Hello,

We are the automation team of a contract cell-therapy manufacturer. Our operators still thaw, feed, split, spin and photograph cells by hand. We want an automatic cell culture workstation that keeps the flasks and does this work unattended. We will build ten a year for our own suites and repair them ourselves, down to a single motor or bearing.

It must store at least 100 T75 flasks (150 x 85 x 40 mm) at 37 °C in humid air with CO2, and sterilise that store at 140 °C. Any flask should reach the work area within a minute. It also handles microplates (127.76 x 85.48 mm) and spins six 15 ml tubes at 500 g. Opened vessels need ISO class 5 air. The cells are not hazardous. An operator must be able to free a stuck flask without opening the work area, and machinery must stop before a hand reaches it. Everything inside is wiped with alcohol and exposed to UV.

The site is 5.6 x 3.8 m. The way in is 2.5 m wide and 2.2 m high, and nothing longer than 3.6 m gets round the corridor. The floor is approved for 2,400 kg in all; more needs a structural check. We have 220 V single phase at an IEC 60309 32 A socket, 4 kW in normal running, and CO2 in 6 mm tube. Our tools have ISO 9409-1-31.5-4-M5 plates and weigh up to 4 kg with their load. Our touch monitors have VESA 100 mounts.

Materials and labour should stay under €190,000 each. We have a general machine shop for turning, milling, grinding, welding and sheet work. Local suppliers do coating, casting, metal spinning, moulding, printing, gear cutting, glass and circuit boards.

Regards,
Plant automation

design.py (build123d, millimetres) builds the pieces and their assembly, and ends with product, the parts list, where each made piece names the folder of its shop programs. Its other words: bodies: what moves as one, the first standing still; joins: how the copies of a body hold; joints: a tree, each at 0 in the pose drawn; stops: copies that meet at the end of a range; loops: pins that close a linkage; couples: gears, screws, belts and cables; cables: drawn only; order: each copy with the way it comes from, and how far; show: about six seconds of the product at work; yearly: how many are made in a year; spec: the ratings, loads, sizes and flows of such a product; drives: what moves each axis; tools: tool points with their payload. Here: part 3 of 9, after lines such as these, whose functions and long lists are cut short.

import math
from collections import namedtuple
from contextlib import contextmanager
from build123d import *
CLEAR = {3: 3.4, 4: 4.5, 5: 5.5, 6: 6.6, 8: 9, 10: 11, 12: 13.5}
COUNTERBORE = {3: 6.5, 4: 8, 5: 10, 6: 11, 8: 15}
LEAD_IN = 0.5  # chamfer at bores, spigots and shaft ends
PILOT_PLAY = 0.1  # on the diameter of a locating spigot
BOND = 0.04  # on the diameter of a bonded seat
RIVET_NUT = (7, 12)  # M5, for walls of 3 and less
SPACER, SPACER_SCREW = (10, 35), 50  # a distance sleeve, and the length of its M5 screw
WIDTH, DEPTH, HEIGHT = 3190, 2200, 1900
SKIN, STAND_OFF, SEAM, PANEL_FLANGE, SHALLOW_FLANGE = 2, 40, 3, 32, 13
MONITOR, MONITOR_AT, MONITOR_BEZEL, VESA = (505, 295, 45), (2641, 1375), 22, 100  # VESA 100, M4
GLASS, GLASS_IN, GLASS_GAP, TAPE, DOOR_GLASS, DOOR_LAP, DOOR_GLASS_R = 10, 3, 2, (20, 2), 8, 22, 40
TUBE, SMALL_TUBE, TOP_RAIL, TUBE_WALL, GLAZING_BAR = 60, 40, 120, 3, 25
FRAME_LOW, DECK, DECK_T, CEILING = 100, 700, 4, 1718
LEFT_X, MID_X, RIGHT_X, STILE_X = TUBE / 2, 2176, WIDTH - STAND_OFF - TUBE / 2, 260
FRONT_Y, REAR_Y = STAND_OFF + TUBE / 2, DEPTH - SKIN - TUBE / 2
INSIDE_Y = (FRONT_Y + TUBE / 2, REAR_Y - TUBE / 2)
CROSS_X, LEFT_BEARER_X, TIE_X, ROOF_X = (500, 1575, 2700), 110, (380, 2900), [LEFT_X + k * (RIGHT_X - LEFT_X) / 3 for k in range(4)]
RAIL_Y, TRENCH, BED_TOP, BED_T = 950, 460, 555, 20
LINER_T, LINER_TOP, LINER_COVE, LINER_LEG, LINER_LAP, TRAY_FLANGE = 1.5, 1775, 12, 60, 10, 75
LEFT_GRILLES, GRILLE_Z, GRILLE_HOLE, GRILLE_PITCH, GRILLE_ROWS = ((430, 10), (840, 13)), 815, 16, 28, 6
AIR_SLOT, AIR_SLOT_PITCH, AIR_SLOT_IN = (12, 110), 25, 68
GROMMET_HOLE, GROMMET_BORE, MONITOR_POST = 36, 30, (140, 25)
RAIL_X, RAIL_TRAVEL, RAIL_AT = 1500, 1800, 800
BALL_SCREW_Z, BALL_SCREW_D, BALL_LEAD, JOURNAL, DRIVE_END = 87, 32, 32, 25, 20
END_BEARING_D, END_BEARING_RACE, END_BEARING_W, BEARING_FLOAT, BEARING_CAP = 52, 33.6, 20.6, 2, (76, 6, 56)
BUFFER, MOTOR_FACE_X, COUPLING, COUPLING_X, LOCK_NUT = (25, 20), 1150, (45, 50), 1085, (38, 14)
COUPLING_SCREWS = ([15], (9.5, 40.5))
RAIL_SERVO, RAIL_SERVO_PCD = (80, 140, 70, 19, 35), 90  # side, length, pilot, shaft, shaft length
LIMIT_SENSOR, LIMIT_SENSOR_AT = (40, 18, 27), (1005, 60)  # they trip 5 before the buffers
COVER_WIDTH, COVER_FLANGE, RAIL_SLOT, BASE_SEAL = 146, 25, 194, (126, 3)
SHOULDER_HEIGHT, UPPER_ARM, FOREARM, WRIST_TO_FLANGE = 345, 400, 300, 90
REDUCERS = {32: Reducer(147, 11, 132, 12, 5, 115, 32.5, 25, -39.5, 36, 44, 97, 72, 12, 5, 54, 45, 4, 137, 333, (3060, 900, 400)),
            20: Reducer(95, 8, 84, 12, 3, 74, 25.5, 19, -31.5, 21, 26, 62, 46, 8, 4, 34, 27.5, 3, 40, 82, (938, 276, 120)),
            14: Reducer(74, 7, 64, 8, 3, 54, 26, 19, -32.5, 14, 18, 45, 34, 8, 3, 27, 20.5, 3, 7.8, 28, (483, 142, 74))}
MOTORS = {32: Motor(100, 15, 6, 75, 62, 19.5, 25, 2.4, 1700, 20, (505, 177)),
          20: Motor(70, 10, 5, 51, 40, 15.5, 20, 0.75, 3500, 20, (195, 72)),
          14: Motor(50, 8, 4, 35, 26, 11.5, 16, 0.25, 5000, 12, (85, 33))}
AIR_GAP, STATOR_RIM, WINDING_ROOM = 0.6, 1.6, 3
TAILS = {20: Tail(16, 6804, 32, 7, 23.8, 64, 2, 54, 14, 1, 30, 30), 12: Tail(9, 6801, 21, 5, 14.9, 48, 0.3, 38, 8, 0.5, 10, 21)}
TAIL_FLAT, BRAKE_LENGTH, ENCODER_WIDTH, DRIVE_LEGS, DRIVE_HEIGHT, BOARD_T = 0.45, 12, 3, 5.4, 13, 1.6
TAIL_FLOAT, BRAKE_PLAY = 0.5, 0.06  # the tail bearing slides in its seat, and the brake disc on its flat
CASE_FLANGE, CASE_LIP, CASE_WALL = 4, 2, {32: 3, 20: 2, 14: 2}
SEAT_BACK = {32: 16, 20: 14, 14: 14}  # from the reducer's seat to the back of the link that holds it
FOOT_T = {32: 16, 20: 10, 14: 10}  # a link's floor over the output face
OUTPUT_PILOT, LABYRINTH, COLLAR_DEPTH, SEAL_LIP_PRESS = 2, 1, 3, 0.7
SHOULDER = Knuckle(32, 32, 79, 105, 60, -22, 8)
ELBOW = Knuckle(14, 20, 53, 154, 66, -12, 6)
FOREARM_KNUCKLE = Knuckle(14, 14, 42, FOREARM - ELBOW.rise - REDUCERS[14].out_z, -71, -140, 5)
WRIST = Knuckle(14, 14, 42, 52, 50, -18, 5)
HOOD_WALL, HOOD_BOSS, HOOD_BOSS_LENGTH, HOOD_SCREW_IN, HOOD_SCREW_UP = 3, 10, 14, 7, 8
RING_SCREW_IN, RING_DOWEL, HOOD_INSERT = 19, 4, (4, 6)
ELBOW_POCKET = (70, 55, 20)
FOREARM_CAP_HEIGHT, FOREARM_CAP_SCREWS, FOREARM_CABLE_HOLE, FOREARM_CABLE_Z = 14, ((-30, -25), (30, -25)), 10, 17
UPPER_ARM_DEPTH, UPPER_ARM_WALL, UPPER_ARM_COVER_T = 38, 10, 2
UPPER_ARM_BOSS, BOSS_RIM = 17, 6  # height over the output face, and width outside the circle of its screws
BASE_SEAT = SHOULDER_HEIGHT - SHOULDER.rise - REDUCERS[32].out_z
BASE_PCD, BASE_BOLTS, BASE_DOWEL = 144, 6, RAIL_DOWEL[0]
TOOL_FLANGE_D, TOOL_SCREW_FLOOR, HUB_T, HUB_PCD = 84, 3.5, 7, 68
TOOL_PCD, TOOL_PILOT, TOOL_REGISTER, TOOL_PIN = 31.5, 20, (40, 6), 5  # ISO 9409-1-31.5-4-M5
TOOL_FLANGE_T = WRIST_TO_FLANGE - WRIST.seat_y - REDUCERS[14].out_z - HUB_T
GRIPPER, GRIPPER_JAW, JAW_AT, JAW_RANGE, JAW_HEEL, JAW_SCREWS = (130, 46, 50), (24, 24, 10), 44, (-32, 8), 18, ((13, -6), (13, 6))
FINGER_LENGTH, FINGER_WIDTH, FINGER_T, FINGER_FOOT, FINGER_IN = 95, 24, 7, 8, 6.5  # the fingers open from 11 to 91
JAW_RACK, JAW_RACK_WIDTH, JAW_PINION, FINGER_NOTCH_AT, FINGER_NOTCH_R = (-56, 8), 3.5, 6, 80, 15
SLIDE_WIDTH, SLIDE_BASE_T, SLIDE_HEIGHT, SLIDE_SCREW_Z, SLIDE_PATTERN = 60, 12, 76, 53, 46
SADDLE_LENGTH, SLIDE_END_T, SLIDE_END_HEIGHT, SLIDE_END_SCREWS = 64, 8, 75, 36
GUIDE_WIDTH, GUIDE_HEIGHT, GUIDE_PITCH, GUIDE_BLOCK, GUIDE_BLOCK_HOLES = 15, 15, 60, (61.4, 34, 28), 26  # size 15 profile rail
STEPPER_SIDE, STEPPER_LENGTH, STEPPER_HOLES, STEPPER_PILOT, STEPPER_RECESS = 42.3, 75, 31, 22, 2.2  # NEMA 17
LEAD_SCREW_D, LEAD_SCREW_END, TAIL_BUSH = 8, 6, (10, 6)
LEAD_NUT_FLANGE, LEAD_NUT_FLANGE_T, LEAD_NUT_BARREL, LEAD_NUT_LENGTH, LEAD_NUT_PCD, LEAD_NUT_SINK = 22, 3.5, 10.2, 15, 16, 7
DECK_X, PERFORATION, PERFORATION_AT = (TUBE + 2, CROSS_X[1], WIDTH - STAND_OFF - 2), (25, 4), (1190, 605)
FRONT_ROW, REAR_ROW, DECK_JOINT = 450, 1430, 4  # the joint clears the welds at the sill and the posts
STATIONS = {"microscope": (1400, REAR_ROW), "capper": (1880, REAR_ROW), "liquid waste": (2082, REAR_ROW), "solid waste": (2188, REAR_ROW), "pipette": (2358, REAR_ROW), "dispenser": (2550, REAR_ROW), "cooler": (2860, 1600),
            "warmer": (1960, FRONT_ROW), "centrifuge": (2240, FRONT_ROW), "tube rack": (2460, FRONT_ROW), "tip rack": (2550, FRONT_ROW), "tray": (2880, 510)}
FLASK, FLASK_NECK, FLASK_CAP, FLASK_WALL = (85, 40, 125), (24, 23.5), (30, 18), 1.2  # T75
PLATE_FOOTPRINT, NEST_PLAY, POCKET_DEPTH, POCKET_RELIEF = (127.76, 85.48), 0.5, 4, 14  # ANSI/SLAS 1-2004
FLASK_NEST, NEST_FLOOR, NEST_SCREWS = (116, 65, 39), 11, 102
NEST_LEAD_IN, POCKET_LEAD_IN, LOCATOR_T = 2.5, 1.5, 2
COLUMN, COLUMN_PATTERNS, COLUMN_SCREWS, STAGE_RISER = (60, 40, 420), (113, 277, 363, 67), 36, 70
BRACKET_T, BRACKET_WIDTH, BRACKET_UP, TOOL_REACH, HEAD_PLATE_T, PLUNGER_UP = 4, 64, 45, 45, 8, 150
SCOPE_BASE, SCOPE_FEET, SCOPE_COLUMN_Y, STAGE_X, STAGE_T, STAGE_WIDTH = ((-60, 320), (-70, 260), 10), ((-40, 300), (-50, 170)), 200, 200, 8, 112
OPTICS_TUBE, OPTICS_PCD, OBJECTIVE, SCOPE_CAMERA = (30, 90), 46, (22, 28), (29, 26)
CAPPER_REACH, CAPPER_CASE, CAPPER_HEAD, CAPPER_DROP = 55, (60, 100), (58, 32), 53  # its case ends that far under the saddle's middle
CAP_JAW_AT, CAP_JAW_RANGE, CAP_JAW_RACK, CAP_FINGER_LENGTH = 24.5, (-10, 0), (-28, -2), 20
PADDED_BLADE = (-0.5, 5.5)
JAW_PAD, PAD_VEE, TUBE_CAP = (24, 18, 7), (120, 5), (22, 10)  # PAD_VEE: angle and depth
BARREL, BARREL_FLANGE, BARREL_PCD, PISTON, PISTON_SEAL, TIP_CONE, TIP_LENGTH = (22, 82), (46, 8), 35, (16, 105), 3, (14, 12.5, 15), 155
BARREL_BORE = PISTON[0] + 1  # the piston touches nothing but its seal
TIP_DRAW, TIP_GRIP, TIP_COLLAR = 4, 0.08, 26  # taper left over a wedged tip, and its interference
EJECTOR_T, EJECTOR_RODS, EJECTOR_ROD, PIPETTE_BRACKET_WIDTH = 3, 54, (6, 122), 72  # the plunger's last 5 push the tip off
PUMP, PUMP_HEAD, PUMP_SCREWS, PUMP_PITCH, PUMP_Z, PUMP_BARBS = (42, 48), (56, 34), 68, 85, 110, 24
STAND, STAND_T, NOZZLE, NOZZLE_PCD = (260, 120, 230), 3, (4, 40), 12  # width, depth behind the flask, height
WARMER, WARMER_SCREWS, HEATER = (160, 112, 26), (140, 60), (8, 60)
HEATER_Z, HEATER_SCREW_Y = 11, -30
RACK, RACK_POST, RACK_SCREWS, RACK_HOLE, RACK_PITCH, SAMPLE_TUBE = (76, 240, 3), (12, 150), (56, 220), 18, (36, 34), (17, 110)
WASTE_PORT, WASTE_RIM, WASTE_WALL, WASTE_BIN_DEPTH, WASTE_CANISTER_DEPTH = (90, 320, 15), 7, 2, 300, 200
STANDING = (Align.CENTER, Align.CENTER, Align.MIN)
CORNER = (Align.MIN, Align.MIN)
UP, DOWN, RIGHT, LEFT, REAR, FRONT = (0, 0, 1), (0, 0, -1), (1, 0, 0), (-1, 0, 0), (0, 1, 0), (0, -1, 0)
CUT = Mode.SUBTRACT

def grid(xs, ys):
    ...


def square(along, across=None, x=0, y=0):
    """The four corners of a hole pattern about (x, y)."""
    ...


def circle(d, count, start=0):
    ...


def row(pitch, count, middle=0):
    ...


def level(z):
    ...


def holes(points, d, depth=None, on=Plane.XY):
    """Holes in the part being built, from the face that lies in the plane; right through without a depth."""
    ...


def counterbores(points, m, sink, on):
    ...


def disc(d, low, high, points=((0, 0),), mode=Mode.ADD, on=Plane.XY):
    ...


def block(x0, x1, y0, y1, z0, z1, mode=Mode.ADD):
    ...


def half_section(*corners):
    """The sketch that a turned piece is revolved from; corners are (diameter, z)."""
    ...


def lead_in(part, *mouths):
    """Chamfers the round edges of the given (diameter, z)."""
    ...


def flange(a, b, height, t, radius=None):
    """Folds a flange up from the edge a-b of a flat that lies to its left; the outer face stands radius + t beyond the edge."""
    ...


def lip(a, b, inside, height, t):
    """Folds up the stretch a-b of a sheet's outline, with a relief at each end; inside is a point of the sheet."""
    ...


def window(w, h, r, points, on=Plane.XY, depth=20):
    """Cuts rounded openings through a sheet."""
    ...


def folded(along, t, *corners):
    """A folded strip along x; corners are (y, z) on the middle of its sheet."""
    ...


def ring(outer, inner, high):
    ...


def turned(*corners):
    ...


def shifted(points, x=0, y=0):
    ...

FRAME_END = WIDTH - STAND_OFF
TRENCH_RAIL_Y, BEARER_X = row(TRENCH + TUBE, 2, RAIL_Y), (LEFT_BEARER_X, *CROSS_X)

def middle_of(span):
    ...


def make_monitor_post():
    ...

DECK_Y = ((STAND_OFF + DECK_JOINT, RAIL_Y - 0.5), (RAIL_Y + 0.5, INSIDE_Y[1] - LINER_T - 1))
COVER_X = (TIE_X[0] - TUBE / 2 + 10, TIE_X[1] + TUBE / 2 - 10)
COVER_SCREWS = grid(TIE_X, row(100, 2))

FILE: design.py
def make_lock_nut():
    with BuildPart() as nut:
        add(ring(LOCK_NUT[0], JOURNAL, LOCK_NUT[1]))
        with BuildSketch():
            Circle(LOCK_NUT[0])
            Circle(END_BEARING_RACE / 2 - 0.5, mode=CUT)
        extrude(amount=1, mode=CUT)
        with PolarLocations(LOCK_NUT[0] / 2, 4):
            Box(4, 5, LOCK_NUT[1], align=STANDING, mode=CUT)
    return nut.part


def make_coupling():
    d, length = COUPLING
    with BuildPart() as coupling:
        revolve(half_section((DRIVE_END, 0), (d, 0), (d, 19), (d - 8, 19), (d - 8, 31), (d, 31), (d, length), (RAIL_SERVO[3], length), (RAIL_SERVO[3], 25), (DRIVE_END, 25)), Axis.Z)
        for z in COUPLING_SCREWS[1]:
            block(0, d, -0.75, 0.75, z - 9.5, z + 9.5, CUT)
        for hole, low, high in ((5, -d, 0), (CLEAR[5], 0, 7), (COUNTERBORE[5], 7, d)):
            disc(hole, low, high, grid(*COUPLING_SCREWS), CUT, Plane.XZ)
    return coupling.part


def servo_motor(side, length, pilot, shaft, screws, hole, flange_t=8):
    """A square motor whose corners are cut back behind its flange, for the screws."""
    with BuildPart() as motor:
        motor_body(side, length, pilot, shaft)
        with Locations(*[(math.copysign(abs(x) - hole + 15, x), math.copysign(abs(y) - hole + 15, y), -length) for x, y in screws]):
            Box(30, 30, length - flange_t, align=STANDING, mode=CUT)
        holes(screws, hole)
    return motor.part


def motor_shaft(d, length):
    with BuildPart() as shaft:
        disc(d, -29.9, length)
        lead_in(shaft, (d, length))
    return shaft.part


def make_rail_servo():
    return servo_motor(*RAIL_SERVO[:4], circle(RAIL_SERVO_PCD, 4, 45), CLEAR[6])


def make_rail_servo_shaft():
    return motor_shaft(*RAIL_SERVO[3:])


def make_buffer():
    with BuildPart() as buffer:
        disc(BUFFER[0], 0, BUFFER[1])
        disc(6, -10, 0)
        holes([(0, 0)], 6, 8, level(BUFFER[1]))
    return buffer.part


def make_limit_sensor():
    with BuildPart() as sensor:
        Box(*LIMIT_SENSOR, align=STANDING)
        counterbores([(0, 0)], 5, LIMIT_SENSOR[2] - 10, level(LIMIT_SENSOR[2]))
    return sensor.part


def make_rail_cover():
    """Drawn face down."""
    with BuildPart() as cover:
        block(*COVER_X, *row(COVER_WIDTH, 2), 0, DECK_T)
        for y in row(COVER_WIDTH, 2):
            lip((TIE_X[0] + TUBE, y), (TIE_X[1] - TUBE, y), (RAIL_X, 0), COVER_FLANGE + DECK_T, DECK_T)
        holes(COVER_SCREWS, CLEAR[5])
    return cover.part


# ---------------------------------------------------------------- arm


def joint_levels(size):
    """Along a joint's axis: the motor's lower end, the case's floor and its back."""
    low = REDUCERS[size].in_z - MOTORS[size].hub
    case_floor = low - MOTORS[size].winding - WINDING_ROOM
    return low, case_floor, case_floor - TAILS[MOTORS[size].tail].bearing_w - CASE_LIP


def case_diameter(size):
    return REDUCERS[size].body + 2 * CASE_WALL[size]


def rim_level(size):
    return REDUCERS[size].out_z - OUTPUT_PILOT - LABYRINTH


def make_joint_case(size):
    r, m = REDUCERS[size], MOTORS[size]
    t, (low, case_floor, back), c = TAILS[m.tail], joint_levels(size), LEAD_IN
    outer, pilot, seat, step, bearing, lip = case_diameter(size) - PILOT_PLAY, r.body + BOND, m.d + BOND, m.d - STATOR_RIM, t.bearing_d + BOND, t.bearing_d - 3
    with BuildPart() as case:
        revolve(half_section((lip, back), (outer - 2 * c, back), (outer, back + c), (outer, -CASE_FLANGE), (r.flange, -CASE_FLANGE), (r.flange, 0),
                             (pilot + 2 * c, 0), (pilot, -c), (pilot, -r.depth - 1), (seat + 2 * c, -r.depth - 1), (seat, -r.depth - 1 - c), (seat, low), (step, low), (step, case_floor),
                             (bearing + 2 * c, case_floor), (bearing, case_floor - c), (bearing, back + CASE_LIP - TAIL_FLOAT), (lip, back + CASE_LIP - TAIL_FLOAT)), Axis.Z)
        holes(circle(r.pcd, r.bolts), CLEAR[r.m])
        holes(circle(t.pcd, 3), 3)
        holes(circle(t.pcd, 1, 180), 5)  # motor leads
    return case.part


def make_rotor_shaft(size):
    r, m = REDUCERS[size], MOTORS[size]
    t, (low, case_floor, back), c = TAILS[m.tail], joint_levels(size), 0.3
    end, top, collar, seat, pilot = back - BRAKE_LENGTH - 1 - ENCODER_WIDTH, r.in_z + COLLAR_DEPTH, max(r.in_d, m.bore) + 4, m.bore - BOND, r.in_d + BOND
    with BuildPart() as shaft:
        revolve(half_section((t.bore, end), (m.tail - 2 * c, end), (m.tail, end + c), (m.tail, case_floor), (m.tail + 2, case_floor), (m.tail + 2, low),
                             (seat - 2 * c, low), (seat, low + c), (seat, low + m.stack), (collar, low + m.stack), (collar, top),
                             (pilot + 2 * c, top), (pilot, top - c), (pilot, r.in_z), (t.bore, r.in_z)), Axis.Z)
        holes(circle(r.in_pcd, 3), CLEAR[r.in_m])
        block(m.tail / 2 - TAIL_FLAT, m.tail, -m.tail, m.tail, end, back, CUT)  # drives the brake disc
    return shaft.part


def make_cable_liner(size):
    t = TAILS[MOTORS[size].tail]
    with BuildPart() as tube:
        with BuildSketch():
            Circle(t.liner / 2)
            Circle(t.liner / 2 - t.liner_wall, mode=CUT)
        extrude(amount=rim_level(size) - joint_levels(size)[2] + BRAKE_LENGTH + DRIVE_HEIGHT)
    return tube.part


def make_reducer_housing(size):
    r = REDUCERS[size]
    with BuildPart() as housing:
        revolve(half_section((r.shaft + 1, -r.depth), (r.body - 1, -r.depth), (r.body, 0.5 - r.depth), (r.body, 0), (r.flange, 0), (r.flange, r.flange_t), (r.body, r.flange_t),
                             (r.body, rim_level(size)), (r.out_d + 0.4, rim_level(size)), (r.out_d + 0.4, 2), (r.shaft + 1, 2)), Axis.Z)
        holes(circle(r.pcd, r.bolts), r.m + 0.5)
    return housing.part


def make_reducer_output(size):
    r = REDUCERS[size]
    with BuildPart() as output:
        disc(r.out_d, 2.2, r.out_z)
        Hole(r.shaft / 2 + 0.2)
        holes(circle(r.out_pcd, r.out_bolts, 180 / r.out_bolts), r.out_m, 2 * r.out_m + 1, level(r.out_z))
    return output.part


def make_wave_generator(size):
    r = REDUCERS[size]
    with BuildPart() as shaft:
        revolve(half_section((r.bore, r.in_z), (r.in_d, r.in_z), (r.in_d, -r.depth - 0.2), (r.shaft, -r.depth - 0.2), (r.shaft, r.out_z - 1), (r.bore, r.out_z - 1)), Axis.Z)
        holes(circle(r.in_pcd, 3), r.in_m, r.in_m + 2.3, level(r.in_z))
    return shaft.part


def make_stator(size):
    m = MOTORS[size]
    coil = m.d - 2 * STATOR_RIM - 1
    with BuildPart() as stator:
        revolve(half_section((m.gap, 0), (m.gap + 1, -m.winding), (coil, -m.winding), (coil, 0), (m.d, 0), (m.d, m.stack), (coil, m.stack),
                             (coil, m.stack + m.winding), (m.gap + 1, m.stack + m.winding), (m.gap, m.stack)), Axis.Z)
    return stator.part


def make_rotor(size):
    return ring(MOTORS[size].gap - 2 * AIR_GAP, MOTORS[size].bore, MOTORS[size].stack)


def make_tail_bearing_outer(tail):
    return ring(TAILS[tail].bearing_d, TAILS[tail].race + 0.1, TAILS[tail].bearing_w)


def make_tail_bearing_inner(tail):
    return ring(TAILS[tail].race, tail, TAILS[tail].bearing_w)


def make_brake(tail):
    t = TAILS[tail]
    with BuildPart() as brake:
        disc(t.brake_d, -BRAKE_LENGTH, 0)
        disc(t.pcd - 7, -4.6, -2.4, mode=CUT)
        Hole(tail / 2 + 3)
        holes(circle(t.pcd, 3), CLEAR[3])
        holes(circle(t.pcd, 1, 180), 5)
    return brake.part


def make_brake_disc(tail):
    with BuildPart() as rotor:
        disc(TAILS[tail].pcd - 8, -4.5, -2.5)
        disc(tail + 5, -9, -1)
        with BuildSketch():
            Circle((tail + BRAKE_PLAY) / 2)
            with Locations(((tail + BRAKE_PLAY) / 2 - TAIL_FLAT, -tail / 2)):
                Rectangle(tail, tail, align=CORNER, mode=CUT)
        extrude(amount=-BRAKE_LENGTH, mode=CUT)
    return rotor.part


def make_encoder_ring(tail):
    return ring(tail + 12, tail + BOND, ENCODER_WIDTH)


def make_joint_drive(tail):
    t, under = TAILS[tail], -DRIVE_LEGS - BOARD_T
    with BuildPart() as board:
        disc(t.brake_d + 4, under, -DRIVE_LEGS)
        disc(6, -DRIVE_LEGS, 0, circle(t.pcd, 3))
        disc(t.liner + 4, -DRIVE_HEIGHT, under)
        block(tail / 2 + 1, tail / 2 + 6, -3, 3, -DRIVE_LEGS, 1 - DRIVE_LEGS)  # read head
        with Locations((0, t.socket, -DRIVE_HEIGHT), (0, -t.socket, -DRIVE_HEIGHT)):  # keyed sockets, in and out
            Box(13, 6, DRIVE_HEIGHT + under, align=STANDING)
        with Locations(*[(x, y, under - 1) for x, y in grid(row(5, 2, 4 - t.pcd / 2), row(5, 3))]):  # bridge transistors
            Box(3.3, 3.3, 1, align=STANDING)
        Hole(t.liner / 2 + BOND / 2)
        holes(circle(t.pcd, 3), CLEAR[3])
    return board.part


def make_joint_seal(size):
    d = REDUCERS[size].body
    with BuildPart() as seal:
        revolve(half_section((d, -5.5), (d + 7, -5.5), (d + 7, -3), (d + 4, -2.5), (d + 10, SEAL_LIP_PRESS), (d + 6, SEAL_LIP_PRESS), (d, -2)), Axis.Z)
    return seal.part


def joint_seat(part, size, back):
    """Recess, pilot bore and threads that take a joint at z = 0."""
    r = REDUCERS[size]
    disc(r.flange + 1, -CASE_FLANGE, rim_level(size), mode=CUT)
    Hole(case_diameter(size) / 2)
    lead_in(part, (r.flange + 1, rim_level(size)), (case_diameter(size), -CASE_FLANGE))
    holes(circle(r.pcd, r.bolts), r.m, back)


def output_seat(part, size, x=0, y=0):
    """Pilot, cable hole and screw holes for a joint's output face at z = 0."""
    r = REDUCERS[size]
    disc(r.out_d + PILOT_PLAY, -OUTPUT_PILOT, 0, [(x, y)], CUT)
    lead_in(part, (r.out_d + PILOT_PLAY, -OUTPUT_PILOT))
    holes([(x, y)], r.shaft + 4)
    holes([(x + u, y + v) for u, v in circle(r.out_pcd, r.out_bolts, 180 / r.out_bolts)], CLEAR[r.out_m])


def foot_top(k):
    return SEAT_BACK[k.below] if k is ELBOW else FOOT_T[k.below]


def ring_fixings(k):
    """Where the two screws and the two dowels that hold a ring stand on its foot."""
    y, x = k.seat_y + (rim_level(k.held) - SEAT_BACK[k.held]) / 2, k.radius - RING_SCREW_IN
    return [(-x, y - 6), (x, y + 6)], [(-x, y + 7), (x, y - 7)]


def hood_screws(k):
    return grid((HOOD_SCREW_IN - k.radius, k.radius - HOOD_SCREW_IN), [foot_top(k) - k.rise + HOOD_SCREW_UP])


def knuckle_ring(k):
    drop, (screws, dowels) = k.rise - foot_top(k), ring_fixings(k)
    sole = Plane((0, -drop, -k.seat_y), LEFT, REAR)
    with BuildPart() as part:
        with BuildSketch(level(-SEAT_BACK[k.held])):
            Circle(k.radius)
            Rectangle(2 * k.radius, drop, align=(Align.CENTER, Align.MAX))
        extrude(amount=SEAT_BACK[k.held] + rim_level(k.held))
        joint_seat(part, k.held, None)
        counterbores(hood_screws(k), 3, SEAT_BACK[k.held] + rim_level(k.held) - 12, level(rim_level(k.held)))
        holes(screws, k.m, 2 * k.m - 1, sole)
        holes(dowels, RING_DOWEL, 7, sole)
        if k is FOREARM_KNUCKLE:
            holes([(0, FOREARM_CABLE_Z - k.rise)], FOREARM_CABLE_HOLE)
        if k is ELBOW:
            window(*ELBOW_POCKET[:2], 12, [(0, -k.radius - ELBOW_POCKET[1] / 2 - 5)], level(-SEAT_BACK[k.held]), ELBOW_POCKET[2])
    return part.part


def knuckle_foot(k):
    """Lies on the output of the joint below; the elbow's holds J4 instead, and is drawn from that side."""
    screws, dowels = ring_fixings(k)
    front = k.seat_y + rim_level(k.held)
    low, high = (-foot_top(k), rim_level(k.below)) if k is ELBOW else (-OUTPUT_PILOT, foot_top(k))
    with BuildPart() as part:
        with BuildSketch(level(low)):
            with Locations((0, k.nose_y)):
                Circle(k.radius)
                Rectangle(2 * k.radius, max(front, 0) - k.nose_y, align=(Align.CENTER, Align.MIN))
            if front < 0:
                Circle(k.radius)
        extrude(amount=high - low)
        if k is ELBOW:
            joint_seat(part, k.below, None)
            counterbores([(-x, y) for x, y in screws], k.m, high - low - 12, level(high))
            holes([(-x, y) for x, y in dowels], RING_DOWEL, 7, level(low))
        else:
            output_seat(part, k.below)
            counterbores([(x, -y) for x, y in screws], k.m, k.m + 1.5, Plane((0, 0, low), RIGHT, DOWN))
            holes(dowels, RING_DOWEL)
        if k is FOREARM_KNUCKLE:
            holes(FOREARM_CAP_SCREWS, 3)
    return part.part


def hood_body(k, radius, drop):
    """An arch along the joint, closed by its own half turn."""
    nose = k.nose_y - k.seat_y
    with BuildPart() as body:
        with BuildSketch(level(nose)) as arch:
            Circle(radius)
            Rectangle(2 * radius, drop, align=(Align.CENTER, Align.MAX))
        extrude(amount=-SEAT_BACK[k.held] - nose)
        revolve(split(arch.sketch, Plane.YZ, mode=Mode.PRIVATE).faces(), Axis((0, 0, nose), REAR), 180)
    return body.part


def knuckle_hood(k):
    drop, back = k.rise - foot_top(k), -SEAT_BACK[k.held]
    with BuildPart() as hood:
        add(hood_body(k, k.radius, drop - 0.3))
        add(hood_body(k, k.radius - HOOD_WALL, drop), mode=CUT)
        disc(HOOD_BOSS, back - HOOD_BOSS_LENGTH, back, hood_screws(k))
        holes(hood_screws(k), HOOD_INSERT[0] + 0.1, HOOD_BOSS_LENGTH, level(back))
    return hood.part


def make_hood_insert():
    return turned((3, -HOOD_INSERT[1]), (HOOD_INSERT[0], -HOOD_INSERT[1]), (HOOD_INSERT[0], 0), (3, 0))


def make_shoulder_foot():
    return knuckle_foot(SHOULDER)


def make_shoulder_ring():
    return knuckle_ring(SHOULDER)


def make_shoulder_hood():
    return knuckle_hood(SHOULDER)


def make_elbow_foot():
    return knuckle_foot(ELBOW)


def make_elbow_ring():
    return knuckle_ring(ELBOW)


def make_elbow_hood():
    return knuckle_hood(ELBOW)


def make_forearm_foot():
    return knuckle_foot(FOREARM_KNUCKLE)


def make_forearm_ring():
    return knuckle_ring(FOREARM_KNUCKLE)


def make_forearm_hood():
    return knuckle_hood(FOREARM_KNUCKLE)


def make_wrist_foot():
    return knuckle_foot(WRIST)


def make_wrist_ring():
    return knuckle_ring(WRIST)


def make_wrist_hood():
    return knuckle_hood(WRIST)


def make_forearm_cap():
    k = FOREARM_KNUCKLE
    length = -k.seat_y - rim_level(k.held) - 0.3
    with BuildPart() as cap:
        for radius, height, mode in ((k.radius, FOREARM_CAP_HEIGHT, Mode.ADD), (k.radius - HOOD_WALL, FOREARM_CAP_HEIGHT - HOOD_WALL, CUT)):
            with BuildSketch():
                Circle(radius)
                Rectangle(2 * radius, length, align=(Align.CENTER, Align.MAX))
            extrude(amount=height, mode=mode)
        disc(HOOD_BOSS + 2, 0, FOREARM_CAP_HEIGHT, FOREARM_CAP_SCREWS)
        counterbores(FOREARM_CAP_SCREWS, 3, 4, level(FOREARM_CAP_HEIGHT))
    return cap.part


def two_wheel_outline(big, small, centres, z=0):
    """Two radii along y, and their tangents."""
    lean = math.asin((big - small) / centres)
    a, b = (big * math.cos(lean), big * math.sin(lean)), (small * math.cos(lean), centres + small * math.sin(lean))
    with BuildSketch(level(z)) as outline:
        with BuildLine():
            Line(a, b)
            ThreePointArc(b, (0, centres + small), (-b[0], b[1]))
            Line((-b[0], b[1]), (-a[0], a[1]))
            ThreePointArc((-a[0], a[1]), (0, -big), a)
        make_face()
    return outline.sketch


def upper_arm_outline(inset, z):
    return two_wheel_outline(SHOULDER.radius - inset, ELBOW.radius - inset, UPPER_ARM, z)


def upper_arm_screws():
    big, small = 2 * SHOULDER.radius - UPPER_ARM_WALL, 2 * ELBOW.radius - UPPER_ARM_WALL
    return circle(big, 4, 180)[:3] + [(x, UPPER_ARM + y) for x, y in circle(small, 4)[:3]] + grid(row((big + small) / 2, 2), [UPPER_ARM / 2])


def make_upper_arm():
    with BuildPart() as link:
        extrude(upper_arm_outline(0, -OUTPUT_PILOT), UPPER_ARM_DEPTH + OUTPUT_PILOT, UP)
        extrude(upper_arm_outline(UPPER_ARM_WALL, FOOT_T[20]), UPPER_ARM_DEPTH, UP, mode=CUT)
        for size, y in ((32, 0), (20, UPPER_ARM)):
            disc(REDUCERS[size].out_pcd + 2 * BOSS_RIM, 0, UPPER_ARM_BOSS, [(0, y)])
            output_seat(link, size, y=y)
        holes(upper_arm_screws(), 4, 12, level(UPPER_ARM_DEPTH))
    return link.part


def make_upper_arm_cover():
    with BuildPart() as cover:
        extrude(upper_arm_outline(0.5, 0), UPPER_ARM_COVER_T, UP)
        holes(upper_arm_screws(), CLEAR[4])
    return cover.part


def make_arm_base():
    with BuildPart() as base:
        disc(2 * SHOULDER.radius, -BASE_SEAT, rim_level(32))
        joint_seat(base, 32, SEAT_BACK[32] + 2)
        disc(case_diameter(32) + 3, -BASE_SEAT, -BASE_SEAT + 120, mode=CUT)
        holes(circle(BASE_PCD, BASE_BOLTS), 6, 16, level(-BASE_SEAT))
        holes(circle(BASE_PCD, 2, 30), BASE_DOWEL, 12, level(-BASE_SEAT))
    return base.part


def make_wrist_hub():
    r = REDUCERS[14]
    pilot, c = r.out_d + PILOT_PLAY, LEAD_IN
    with BuildPart() as part:
        revolve(half_section((pilot + 2 * c, -OUTPUT_PILOT), (TOOL_FLANGE_D, -OUTPUT_PILOT), (TOOL_FLANGE_D, HUB_T), (TOOL_PILOT, HUB_T), (TOOL_PILOT, 0), (pilot, 0), (pilot, c - OUTPUT_PILOT)), Axis.Z)
        counterbores(circle(r.out_pcd, r.out_bolts), r.out_m, HUB_T - TOOL_SCREW_FLOOR, level(HUB_T))
        holes(circle(HUB_PCD, 4, 45), 4)
        holes(circle(HUB_PCD, 2), RING_DOWEL, 5, level(HUB_T))
    return part.part


def make_tool_flange():
    (register, high), top, c = TOOL_REGISTER, TOOL_FLANGE_T, LEAD_IN
    with BuildPart() as part:
        revolve(half_section((TOOL_PILOT, 0), (TOOL_FLANGE_D, 0), (TOOL_FLANGE_D, top - high - 2), (TOOL_FLANGE_D - 4, top - high), (register, top - high), (register, top - c),
                             (register - 2 * c, top), (TOOL_PILOT + 2 * c, top), (TOOL_PILOT, top - c)), Axis.Z)
        counterbores(circle(HUB_PCD, 4, 45), 4, top - high - TOOL_SCREW_FLOOR, level(top - high))
        holes(circle(HUB_PCD, 2), RING_DOWEL)
        holes(circle(TOOL_PCD, 4, 45), 5)
        holes(circle(TOOL_PCD, 1), TOOL_PIN, 6, level(top))
    return part.part


def make_dowel(d, length):
    with BuildPart() as pin:
        Cylinder(d / 2, length, align=STANDING)
        chamfer(pin.edges().filter_by(GeomType.CIRCLE), 0.3)
    return pin.part


def jaw_ways(top, at=JAW_AT, span=JAW_RANGE, rack=JAW_RACK):
    """Slots for two racks, and the bore for the pinion between them."""
    for side in (-1, 1):
        with Locations((side * (at + sum(span) / 2 + sum(rack) / 2), side * (JAW_PINION + JAW_RACK_WIDTH) / 2, top - 8)):
            Box(span[1] - span[0] + rack[1] - rack[0], JAW_RACK_WIDTH + 0.1, 8, align=STANDING, mode=CUT)
    block(-4, 4, -4, 4, top - 8, top, CUT)
    disc(JAW_PINION, top - 30, top, mode=CUT)


def make_gripper():
    w, d, h = GRIPPER
    with BuildPart() as case:
        Box(w, d, h, align=STANDING)
        fillet(case.edges().filter_by(Axis.Z), 8)
        disc(TOOL_PILOT - PILOT_PLAY, -3, 0)
        disc(TOOL_PIN - 0.02, -5, 0, circle(TOOL_PCD, 1))
        jaw_ways(h)
        counterbores(circle(TOOL_PCD, 4, 45), 5, h - 8, level(h))
    return case.part


def make_gripper_pinion():
    return make_dowel(JAW_PINION - 0.1, 29.8)


def rack_jaw(rack):
    w, d, h = GRIPPER_JAW
    with BuildPart() as jaw:
        block(0.2 - w / 2, JAW_HEEL, -d / 2, d / 2, 0.05, h)
        block(*rack, JAW_PINION / 2, JAW_PINION / 2 + JAW_RACK_WIDTH, -7.95, 0.05)
        holes(JAW_SCREWS, 4, 9, level(h))
    return jaw.part


def make_gripper_jaw():
    return rack_jaw(JAW_RACK)


def make_finger():
    """Drawn flat: y runs from the jaw to the tip. The long face takes flasks and plates, the notch takes tubes."""
    face, back, heel = -FINGER_IN, FINGER_T - FINGER_IN, JAW_HEEL
    with BuildPart() as finger:
        with BuildSketch() as outline:
            Polygon((face, 0), (heel, 0), (heel, FINGER_FOOT), (back, FINGER_FOOT), (back, FINGER_LENGTH), (face, FINGER_LENGTH), align=None)
            fillet(outline.vertices().sort_by_distance((back, FINGER_FOOT))[0], 3.2)
            with Locations((face + 2 - FINGER_NOTCH_R, FINGER_NOTCH_AT)):
                Circle(FINGER_NOTCH_R, mode=CUT)
        extrude(amount=FINGER_WIDTH / 2, both=True)
        holes(JAW_SCREWS, CLEAR[4], FINGER_FOOT, Plane.XZ)
    return finger.part


# ---------------------------------------------------------------- slides


def slide_fixings(stroke):
    return square(stroke - 60, SLIDE_PATTERN) if stroke > 400 else square(SLIDE_PATTERN)


def rail_holes(length):
    return grid(row(GUIDE_PITCH, int((length - 14) // GUIDE_PITCH) + 1), [0])


def make_slide_base(stroke):
    length = stroke + SADDLE_LENGTH
    with BuildPart() as base:
        Box(length, SLIDE_WIDTH, SLIDE_BASE_T, align=STANDING)
        holes(rail_holes(length - 2), 4)
        holes(slide_fixings(stroke), CLEAR[5])
        for end in row(length, 2):
            holes(grid(row(SLIDE_END_SCREWS, 2), [SLIDE_BASE_T / 2]), 4, 12, Plane.YZ.offset(end))
    return base.part


def make_slide_end_plate():
    """Drawn flat about the screw's axis, with its outer face on z = 0. It takes the motor at one end of a slide, and the bush at the other."""
    with BuildPart() as plate:
        with BuildSketch(), Locations((0, SLIDE_END_HEIGHT / 2 - SLIDE_SCREW_Z + 0.25)):
            RectangleRounded(SLIDE_WIDTH, SLIDE_END_HEIGHT - 0.5, 2)
        extrude(amount=SLIDE_END_T)
        holes(grid(row(SLIDE_END_SCREWS, 2), [SLIDE_BASE_T / 2 - SLIDE_SCREW_Z]), CLEAR[4])
        Hole(TAIL_BUSH[0] / 2)
        holes([(0, 0)], STEPPER_PILOT + PILOT_PLAY, STEPPER_RECESS)
        lead_in(plate, (STEPPER_PILOT + PILOT_PLAY, 0), (TAIL_BUSH[0], SLIDE_END_T))
        counterbores(square(STEPPER_HOLES), 3, 4, level(SLIDE_END_T))
    return plate.part

def make_slide_saddle():
    low, end = SLIDE_BASE_T + GUIDE_BLOCK[2], Plane.YZ.offset(-SADDLE_LENGTH / 2)
    with BuildPart() as saddle:
        with Locations((0, 0, low)):
            Box(SADDLE_LENGTH, SLIDE_WIDTH, SLIDE_HEIGHT - low, align=STANDING)
        counterbores(square(GUIDE_BLOCK_HOLES), 4, SLIDE_HEIGHT - low - 15.5, level(SLIDE_HEIGHT))
        holes(square(SLIDE_PATTERN), 5, 14, level(SLIDE_HEIGHT))
        holes([(0, SLIDE_SCREW_Z)], LEAD_NUT_BARREL + 0.3, on=end)
        holes([(0, SLIDE_SCREW_Z)], LEAD_NUT_FLANGE + 1, LEAD_NUT_SINK, end)
        holes(grid(row(LEAD_NUT_PCD, 2), [SLIDE_SCREW_Z]), 3, LEAD_NUT_SINK + 6.5, end)
    return saddle.part


def rail_section(width, height, play=0):
    w, waist = width / 2 + play, 0.365 * width + play
    with BuildSketch(Plane.YZ) as section:
        Polygon((0, -play), (w, -play), (w, 0.45 * height), (waist, 0.58 * height), (waist, 0.68 * height), (w, 0.8 * height), (w, height + play), (0, height + play), align=None)
        mirror(about=Plane.YZ)
    return section.sketch


def profile_rail(length, width, height, hole, head, sink):
    with BuildPart() as rail:
        extrude(rail_section(width, height), length / 2, RIGHT, both=True)
        with Locations(level(height)), Locations(*rail_holes(length)):
            CounterBoreHole(hole / 2, head / 2, sink)
    return rail.part


def rail_block(size, width, height, pattern, m):
    length, across, high = size
    with BuildPart() as runner:
        block(-length / 2, length / 2, 0.5 - across / 2, across / 2 - 0.5, 4.5, high - 1)
        block(11 - length / 2, length / 2 - 11, -across / 2, across / 2, 4.5, high)
        extrude(rail_section(width, height, 0.05), length, RIGHT, both=True, mode=CUT)
        holes(pattern, m, m + 1.5, level(high))
    return runner.part


def make_guide_rail(stroke):
    return profile_rail(stroke + SADDLE_LENGTH - 2, GUIDE_WIDTH, GUIDE_HEIGHT, 4.5, 7.5, 5.3)


def make_guide_block():
    return rail_block(GUIDE_BLOCK, GUIDE_WIDTH, GUIDE_HEIGHT, square(GUIDE_BLOCK_HOLES), 4)


def motor_body(side, length, pilot, shaft):
    """A square motor below z = 0, with its pilot, the bore for its shaft and a keyed socket on its back."""
    with BuildSketch() as outline:
        Rectangle(side, side)
        chamfer(outline.vertices(), side / 14)
    extrude(outline.sketch, -length)
    disc(pilot, 0, 2)
    block(-8, 8, -5, 5, -length - 5, -length)
    disc(shaft + 0.1, -30, 2, mode=CUT)


def make_slide_motor(lead):
    with BuildPart() as motor:
        motor_body(STEPPER_SIDE, STEPPER_LENGTH - 5, STEPPER_PILOT, LEAD_SCREW_D)
        holes(square(STEPPER_HOLES), 3, 4.6)
    return motor.part


def make_lead_screw(stroke):
    end = SLIDE_END_T + stroke + SADDLE_LENGTH - 1
    with BuildPart() as screw:
        revolve(half_section((0, -29.9), (LEAD_SCREW_D, -29.9), (LEAD_SCREW_D, end), (LEAD_SCREW_END - BOND, end), (LEAD_SCREW_END - BOND, end + 7.5), (LEAD_SCREW_END - 1, end + 8), (0, end + 8)), Axis.Z)
    return screw.part


def make_lead_nut(lead):
    with BuildPart() as nut:
        disc(LEAD_NUT_FLANGE, -LEAD_NUT_FLANGE_T, 0)
        disc(LEAD_NUT_BARREL, 0, LEAD_NUT_LENGTH - LEAD_NUT_FLANGE_T)
        Hole(LEAD_SCREW_D / 2)
        holes(circle(LEAD_NUT_PCD, 2), 3.5)
    return nut.part


def make_tail_bush():
    return ring(TAIL_BUSH[0] + 0.03, LEAD_SCREW_END, TAIL_BUSH[1])


# ---------------------------------------------------------------- deck and stations

DECK_HOLES = []  # (x, y, diameter) for each screw and cable that the layout leads through the deck


def deck_spans(number):
    column = (number - 1) // 2
    return (DECK_X[column] + 0.5, DECK_X[column + 1] - 0.5), DECK_Y[(number - 1) % 2]


def deck_screws(number):
    xs, ys = deck_spans(number)
    return grid((LEFT_BEARER_X, xs[1] - 14.5) if number < 3 else (xs[0] + 14.5, RIGHT_X), (350, TRENCH_RAIL_Y[0]) if number % 2 else (TRENCH_RAIL_Y[1], 2050))


DECK_POSTS = grid((STILE_X, MID_X, RIGHT_X), [FRONT_Y])


def post_notches():
    """The front plates cover their rail as far as the sill, and pass round what stands on it."""
    with BuildSketch() as notches:
        with Locations(*shifted(DECK_POSTS, y=-TUBE / 2)):
            RectangleRounded(TUBE + 2 * DECK_JOINT, 2 * (TUBE + DECK_JOINT), 2 * TUBE_WALL + DECK_JOINT)
        with Locations((MONITOR_AT[0], STAND_OFF)):
            RectangleRounded(MONITOR_POST[0] + 2 * DECK_JOINT, 2 * (GLASS_IN + MONITOR[2] + MONITOR_POST[1] + DECK_JOINT - STAND_OFF), DECK_JOINT)
    return notches.sketch


def make_deck_sealant():
    """Fills the joint flush with the deck."""
    with BuildPart() as bead:
        with BuildSketch():
            add(post_notches())
            Rectangle(WIDTH, DECK_Y[0][0], align=CORNER)
            with Locations((DECK_X[0], STAND_OFF)):
                Rectangle(FRAME_END - 2 * TUBE_WALL - DECK_X[0], 2 * TUBE, align=CORNER, mode=Mode.INTERSECT)
            with Locations(*DECK_POSTS):
                RectangleRounded(TUBE, TUBE, 2 * TUBE_WALL, mode=CUT)
        extrude(amount=DECK_T)
        with Locations(Plane((MONITOR_AT[0], GLASS_IN + MONITOR[2], DECK_T - DECK), UP, REAR)):
            add(make_monitor_post(), mode=CUT)
    return bead.part


def make_deck_plate(number):
    xs, ys = deck_spans(number)
    mine = [(x, y, d) for x, y, d in DECK_HOLES if xs[0] < x < xs[1] and ys[0] < y < ys[1]]
    with BuildPart() as plate:
        with BuildSketch():
            with Locations((xs[0], ys[0])):
                Rectangle(xs[1] - xs[0], ys[1] - ys[0], align=CORNER)
            with Locations((middle_of(COVER_X), RAIL_Y)):
                RectangleRounded(COVER_X[1] - COVER_X[0] + 2, RAIL_SLOT, 10, mode=CUT)
            with Locations(*grid(row(AIR_SLOT_PITCH, 53, middle_of(xs)), [INSIDE_Y[0] + AIR_SLOT_IN if number % 2 else INSIDE_Y[1] - AIR_SLOT_IN])):  # return air
                SlotOverall(*AIR_SLOT[::-1], rotation=90, mode=CUT)
            if number % 2:
                add(post_notches(), mode=CUT)
            if number == 4:
                with Locations(STATIONS["liquid waste"], STATIONS["solid waste"]):
                    RectangleRounded(*WASTE_PORT, mode=CUT)
            if number == 1:
                with Locations(PERFORATION_AT), GridLocations(GRILLE_PITCH, GRILLE_PITCH, *PERFORATION):
                    Circle(GRILLE_HOLE / 2, mode=CUT)
            for d in {d for _, _, d in mine}:
                with Locations(*[(x, y) for x, y, size in mine if size == d]):
                    Circle(d / 2, mode=CUT)
        extrude(amount=DECK_T)
    return plate.part


def make_grommet():
    """Its cone grips thin and thick sheet."""
    rim = GROMMET_HOLE + 3
    return turned((GROMMET_BORE, -DECK_T - 2), (rim, -DECK_T - 2), (rim, -DECK_T - 1), (GROMMET_HOLE, -LINER_T), (GROMMET_HOLE, 0), (rim + 4, 0), (rim + 2, 3), (GROMMET_BORE, 3))


def make_flask():
    (w, d, high), (neck, neck_length) = FLASK, FLASK_NECK
    with BuildPart() as flask:
        for inset, mode in ((0, Mode.ADD), (FLASK_WALL, CUT)):
            with BuildSketch(level(inset)):
                RectangleRounded(w - 2 * inset, d - 2 * inset, 7 - inset)
            extrude(amount=high - 2 * inset, mode=mode)
            disc(neck - 2 * inset, high - 2, high + neck_length, mode=mode)
    return flask.part


def make_flask_cap():
    (d, high), mouth = FLASK_CAP, FLASK[2] + FLASK_NECK[1]
    return turned((FLASK_NECK[0], mouth + 1.5 - high), (d, mouth + 1.5 - high), (d, mouth + 0.5), (d - 2, mouth + 1.5), (0, mouth + 1.5), (0, mouth), (FLASK_NECK[0], mouth))


def make_sample_tube():
    """Hangs by its cap at z = 0."""
    d, length = SAMPLE_TUBE
    return turned((0, -length), (4, -length), (d, 22 - length), (d, 0), (TUBE_CAP[0], 0), TUBE_CAP, (0, TUBE_CAP[1]))


def make_pipette_tip():
    """Its mouth is at z = 0."""
    wide, narrow, length = TIP_CONE
    return turned((1.5, -TIP_LENGTH), (3, -TIP_LENGTH), (13, 35 - TIP_LENGTH), (16, -6), (TIP_COLLAR, -6), (TIP_COLLAR, 0), (wide, 0), (narrow, -length), (11.5, 35 - TIP_LENGTH))


def make_column():
    """Its face looks to the front from y = 0."""
    w, d, high = COLUMN
    with BuildPart() as column:
        block(*row(w, 2), 0, d, 0, high)
        holes(sorted({spot for z in COLUMN_PATTERNS[:3] for spot in square(SLIDE_PATTERN, y=z)}), 5, 16, Plane.XZ)
        holes(shifted(circle(TOOL_PCD, 4, 45), y=COLUMN_PATTERNS[3]), 5, 16, Plane.XZ)  # ISO 9409-1-31.5-4-M5
        holes([(0, COLUMN_PATTERNS[3])], TOOL_PILOT, 4, Plane.XZ)
        holes([(TOOL_PCD / 2, COLUMN_PATTERNS[3])], TOOL_PIN, 6, Plane.XZ)
        holes(grid(row(COLUMN_SCREWS, 2), [d / 2]), 8, 20)
    return column.part


def make_stage_riser():
    with BuildPart() as riser:
        Box(SLIDE_WIDTH, SLIDE_WIDTH, STAGE_RISER, align=STANDING)
        for z in (0, STAGE_RISER):
            holes(square(SLIDE_PATTERN), 5, 16, level(z))
    return riser.part


def angle_bracket(reach, bore, screws=(), hole=0, t=BRACKET_T, width=BRACKET_WIDTH, up=BRACKET_UP):
    """Holds a tool at the origin; its upright leg lies against a saddle at y = reach."""
    radius = t if t == BRACKET_T else 2 * t
    with BuildPart() as bracket:
        block(*row(width, 2), -width / 2, reach - t - radius, 0, t)
        fillet(bracket.edges().filter_by(Axis.Z).group_by(Axis.Y)[0], 10)
        flange((width / 2, reach - t - radius), (-width / 2, reach - t - radius), up + BRACKET_WIDTH / 2, t, radius)
        holes(square(SLIDE_PATTERN, y=up), CLEAR[5], t, Plane.XZ.offset(-reach))
        Hole(bore / 2)
        if screws:
            holes(screws, hole)
    return bracket.part


def make_optics_bracket():
    return angle_bracket(SCOPE_COLUMN_Y - SLIDE_HEIGHT, SCOPE_CAMERA[0] + 1, circle(OPTICS_PCD, 4, 45), CLEAR[4])


def make_lamp_bracket():
    return angle_bracket(SCOPE_COLUMN_Y, SCOPE_CAMERA[0] + 1, circle(OPTICS_PCD, 4, 45), CLEAR[4])


def make_barrel_bracket():
    with BuildPart() as bracket:
        add(angle_bracket(SLIDE_HEIGHT + TOOL_REACH, BARREL_BORE, circle(BARREL_PCD, 4, 45), CLEAR[4], width=PIPETTE_BRACKET_WIDTH))
        holes(circle(EJECTOR_RODS, 2), EJECTOR_ROD[0] + 2)
    return bracket.part


def make_piston_bracket():
    return angle_bracket(TOOL_REACH, CLEAR[6], circle(EJECTOR_RODS, 2), CLEAR[3], width=PIPETTE_BRACKET_WIDTH)  # room to centre the piston in its barrel


def make_microscope_base():
    xs, ys, t = SCOPE_BASE
    with BuildPart() as base:
        block(*xs, *ys, 0, t)
        fillet(base.edges().filter_by(Axis.Z), 20)
        holes(grid(*SCOPE_FEET), 6)
        holes(grid(row(COLUMN_SCREWS, 2), [SCOPE_COLUMN_Y + COLUMN[1] / 2]), CLEAR[8])
        holes(square(SLIDE_PATTERN, x=STAGE_X), CLEAR[5])
    return base.part


def bevel_mouth(part, size):
    """Leads into the largest opening of the top face."""
    chamfer(part.faces().sort_by(Axis.Z)[-1].inner_wires().sort_by(SortBy.LENGTH)[-1].edges(), size)


def plate_pocket(part, top):
    """Takes a microplate, or a flask that lies flat; its corners are relieved."""
    long, wide = (side + NEST_PLAY for side in PLATE_FOOTPRINT)
    with BuildSketch(level(top)) as pocket:
        Rectangle(long, wide)
        with Locations(*grid(row(long - POCKET_RELIEF, 2), [0])):
            SlotOverall(wide + POCKET_RELIEF, POCKET_RELIEF, rotation=90)
        fillet(pocket.vertices().filter_by(lambda v: abs(v.X) < long / 2 - POCKET_RELIEF + 1), 2 * POCKET_LEAD_IN)
    extrude(pocket.sketch, -POCKET_DEPTH, mode=CUT)
    bevel_mouth(part, POCKET_LEAD_IN)


def make_microscope_stage():
    with BuildPart() as stage:
        with BuildSketch() as outline:
            Polygon((-75, 0), (STAGE_X + 32, 0), (STAGE_X + 32, 32), (STAGE_X - 32, 32), (75, STAGE_WIDTH / 2), (-75, STAGE_WIDTH / 2), align=None)
            mirror(about=Plane.XZ)
            fillet(outline.vertices().filter_by(lambda v: abs(v.Y) > 1), 8)
        extrude(amount=STAGE_T)
        plate_pocket(stage, STAGE_T)
        window(112, 78, 8, [(0, 0)])  # clears the outer wells of a plate; a flask rests on its ends
        holes(square(SLIDE_PATTERN, x=STAGE_X), CLEAR[5])
    return stage.part


def optical_mount():
    disc(OPTICS_PCD + 10, 0, 8)
    holes(circle(OPTICS_PCD, 4, 45), 4)


def make_optical_tube():
    with BuildPart() as tube:
        optical_mount()
        disc(OPTICS_TUBE[0], 0, OPTICS_TUBE[1])
        disc(SCOPE_CAMERA[0], -SCOPE_CAMERA[1], 0)
        with Locations((0, 0, OPTICS_TUBE[1])):
            add(objective())
    return tube.part


def objective():
    d, length = OBJECTIVE
    return turned((0, 0), (d + 2, 0), (d + 2, 6), (d, 6), (d, length - 5), (13, length), (9, length), (9, length - 1), (0, length - 1))


def make_illuminator():
    with BuildPart() as lamp:
        optical_mount()
        disc(36, 0, 32)
        disc(SCOPE_CAMERA[0], -12, 0)
    return lamp.part


def make_flask_nest():
    with BuildPart() as nest:
        with BuildSketch():
            RectangleRounded(*FLASK_NEST[:2], 8)
        extrude(amount=FLASK_NEST[2])
        window(FLASK[0] + 2 * NEST_PLAY, FLASK[1] + 2 * NEST_PLAY, 7, [(0, 0)], level(FLASK_NEST[2]), FLASK_NEST[2] - NEST_FLOOR)
        bevel_mouth(nest, NEST_LEAD_IN)
        holes(circle(NEST_SCREWS, 2), 5, 20)
    return nest.part


def make_capper_case():
    """The head turns on z = 0, and the saddle lies at y = CAPPER_REACH."""
    side, high = CAPPER_CASE
    with BuildPart() as case:
        block(*row(side, 2), -side / 2, CAPPER_REACH, -high, 0)
        holes([(0, 0)], 30.1, 30)
        counterbores(square(SLIDE_PATTERN, y=-CAPPER_DROP), 5, side / 2 + CAPPER_REACH - 10, Plane.XZ.offset(side / 2))
    return case.part


def make_capper_head():
    d, high = CAPPER_HEAD
    with BuildPart() as head:
        disc(30, -29.9, 1)
        disc(d, 0.1, high)
        jaw_ways(high, CAP_JAW_AT, CAP_JAW_RANGE, CAP_JAW_RACK)
    return head.part


def make_capper_jaw():
    return rack_jaw(CAP_JAW_RACK)


CLAMP_REACH = SLIDE_HEIGHT + CAPPER_REACH - GRIPPER[2]


def padded_finger(length):
    """Drawn flat: y runs from the jaw to the tip."""
    face, back = PADDED_BLADE
    with BuildPart() as finger:
        with BuildSketch() as outline:
            Polygon((face, 0), (JAW_HEEL, 0), (JAW_HEEL, FINGER_FOOT), (back, FINGER_FOOT), (back, length), (face, length), align=None)
            fillet(outline.vertices().sort_by_distance((back, FINGER_FOOT))[0], 3.2)
        extrude(amount=FINGER_WIDTH / 2, both=True)
        holes(JAW_SCREWS, CLEAR[4], FINGER_FOOT, Plane.XZ)
    return finger.part


def make_cap_finger():
    return padded_finger(CAP_FINGER_LENGTH)


def make_clamp_finger():
    return padded_finger(CLAMP_REACH - GRIPPER_JAW[2] + JAW_PAD[0] / 2)


def make_jaw_pad():
    """Its groove runs along y and centres a cap or a tube; its lands bear on a flask."""
    (wide, long, thick), (angle, deep) = JAW_PAD, PAD_VEE
    half = deep * math.tan(math.radians(angle / 2))
    with BuildPart() as pad:
        with BuildSketch(Plane.XZ):
            Polygon((-wide / 2, 0), (wide / 2, 0), (wide / 2, thick), (half, thick), (0, thick - deep), (-half, thick), (-wide / 2, thick), align=None)
        extrude(amount=long / 2, both=True)
    return pad.part


def make_head_plate():
    with BuildPart() as plate:
        block(*row(SLIDE_WIDTH, 2), -SADDLE_LENGTH / 2, PLUNGER_UP + 40, 0, HEAD_PLATE_T)
        holes(square(SLIDE_PATTERN), CLEAR[5])
        holes(square(SLIDE_PATTERN, y=PLUNGER_UP), 5)
    return plate.part


def make_pipette_barrel():
    """Hangs from z = 0, where its bracket closes the seal's groove."""
    (d, length), (rim, rim_t), bore = BARREL, BARREL_FLANGE, BARREL_BORE
    groove, wide = PISTON[0] + 1.7 * PISTON_SEAL, 1.3 * PISTON_SEAL
    with BuildPart() as barrel:
        revolve(half_section((bore + 1, -length), (d, -length), (d, -rim_t), (rim, -rim_t), (rim, 0), (groove, 0), (groove, -wide), (bore, -wide), (bore, 0.5 - length)), Axis.Z)
        holes(circle(BARREL_PCD, 4, 45), 4)
    return barrel.part


def make_tip_cone():
    (wide, narrow, length), seat = TIP_CONE, BARREL_BORE + 0.03
    root = wide + (wide - narrow) * TIP_DRAW / length
    return turned((5, -length - TIP_DRAW), (narrow + TIP_GRIP, -length - TIP_DRAW), (root + TIP_GRIP, 0), (seat, 0), (seat, 9.5), (seat - 1, 10), (5, 10))


def make_ejector_rod():
    d, length = EJECTOR_ROD
    with BuildPart() as rod:
        disc(d, -length, 0)
        for z in (-length, 0):
            holes([(0, 0)], 3, 10, level(z))
    return rod.part


def make_ejector_plate():
    with BuildPart() as plate:
        with BuildSketch():
            SlotOverall(PIPETTE_BRACKET_WIDTH, BARREL[0] + 14)
        extrude(amount=EJECTOR_T)
        Hole(BARREL[0] / 2 + 0.5)
        holes(circle(EJECTOR_RODS, 2), CLEAR[3])
    return plate.part


def make_pipette_piston():
    d, length = PISTON[0] - 0.06, PISTON[1]
    with BuildPart() as piston:
        revolve(half_section((0, -length), (d - 0.8, -length), (d, 2 - length), (d, 0), (0, 0)), Axis.Z)
        holes([(0, 0)], 5, 12)
    return piston.part


def make_piston_seal():
    with BuildPart() as seal:
        Torus((PISTON[0] + PISTON_SEAL) / 2, PISTON_SEAL / 2)
    return seal.part


PUMP_PLACES, STAND_SCREWS = grid(row(PUMP_PITCH, 3), [PUMP_Z]), grid(row(STAND[0] - 40, 2), [STAND[1] - 50])


def make_pump_stand():
    (w, back, high), half, upright = STAND, STAND_T / 2, Plane.XZ.offset(-STAND[1])
    with BuildPart() as stand:
        folded(row(w, 2), STAND_T, (-40, half), (back + half, half), (back + half, high - half), (-20, high - half))
        holes(PUMP_PLACES, 52, STAND_T, upright)
        holes([spot for x, z in PUMP_PLACES for spot in shifted(circle(PUMP_SCREWS, 2), x, z)], CLEAR[4], STAND_T, upright)
        holes(circle(NEST_SCREWS, 2), CLEAR[5], STAND_T)
        holes(STAND_SCREWS, RIVET_NUT[0], STAND_T)
        holes(circle(NOZZLE_PCD, 3, -90), NOZZLE[0], STAND_T, level(high))
        holes([(x + side, back - PUMP_HEAD[1] / 2) for x, _ in PUMP_PLACES for side in row(PUMP_BARBS, 2)], 6, STAND_T, level(high))
    return stand.part


def make_pump():
    (motor, length), (head, high) = PUMP, PUMP_HEAD
    with BuildPart() as pump:
        with BuildSketch():
            SlotOverall(PUMP_SCREWS + 12, 16)
        extrude(amount=8)
        disc(head, 0, high)
        disc(motor + 8, -length, 0)
        disc(head - 16, 8, high, mode=CUT)
        disc(8.1, -20, 8, mode=CUT)
        disc(7, -head / 2 - 8, -head / 2 + 6, grid(row(PUMP_BARBS, 2), [high / 2]), on=Plane.XZ)  # tube barbs
        holes(circle(PUMP_SCREWS, 2), 4)
    return pump.part


def make_pump_rotor():
    with BuildPart() as rotor:
        disc(8, -19.9, PUMP_HEAD[1] - 1)
        disc(PUMP_HEAD[0] - 20, 8.1, 11)
        disc(12, 11, PUMP_HEAD[1] - 3, circle(23, 3))
    return rotor.part


def make_nozzle():
    d, length = NOZZLE
    return turned((2, -length + 12), (3, -length + 12), (d + 0.03, -8), (d + 0.03, 0), (d + 3, 0), (d + 3, 3), (3, 3), (3, 12), (2, 12))


def make_warming_block():
    with BuildPart() as warmer:
        with BuildSketch():
            RectangleRounded(*WARMER[:2], 8)
        extrude(amount=WARMER[2])
        plate_pocket(warmer, WARMER[2])
        holes(square(*WARMER_SCREWS), 5, 15)
        holes([(0, HEATER_Z)], HEATER[0], HEATER[1] + 2, Plane.XZ.offset(WARMER[1] / 2))
        holes([(0, HEATER_SCREW_Y)], 6, HEATER_Z)
    return warmer.part


def make_heater_cartridge():
    return make_dowel(HEATER[0] - 0.04, HEATER[1])


def make_spacer():
    return ring(SPACER[0], CLEAR[5], SPACER[1])


def rack_holes():
    return grid(row(RACK_PITCH[0], 2), row(RACK_PITCH[1], 6))


def make_rack_plate():
    with BuildPart() as plate:
        with BuildSketch():
            RectangleRounded(*RACK[:2], 10)
        extrude(amount=RACK[2])
        holes(rack_holes(), RACK_HOLE)
        holes(square(*RACK_SCREWS), CLEAR[5])
    return plate.part
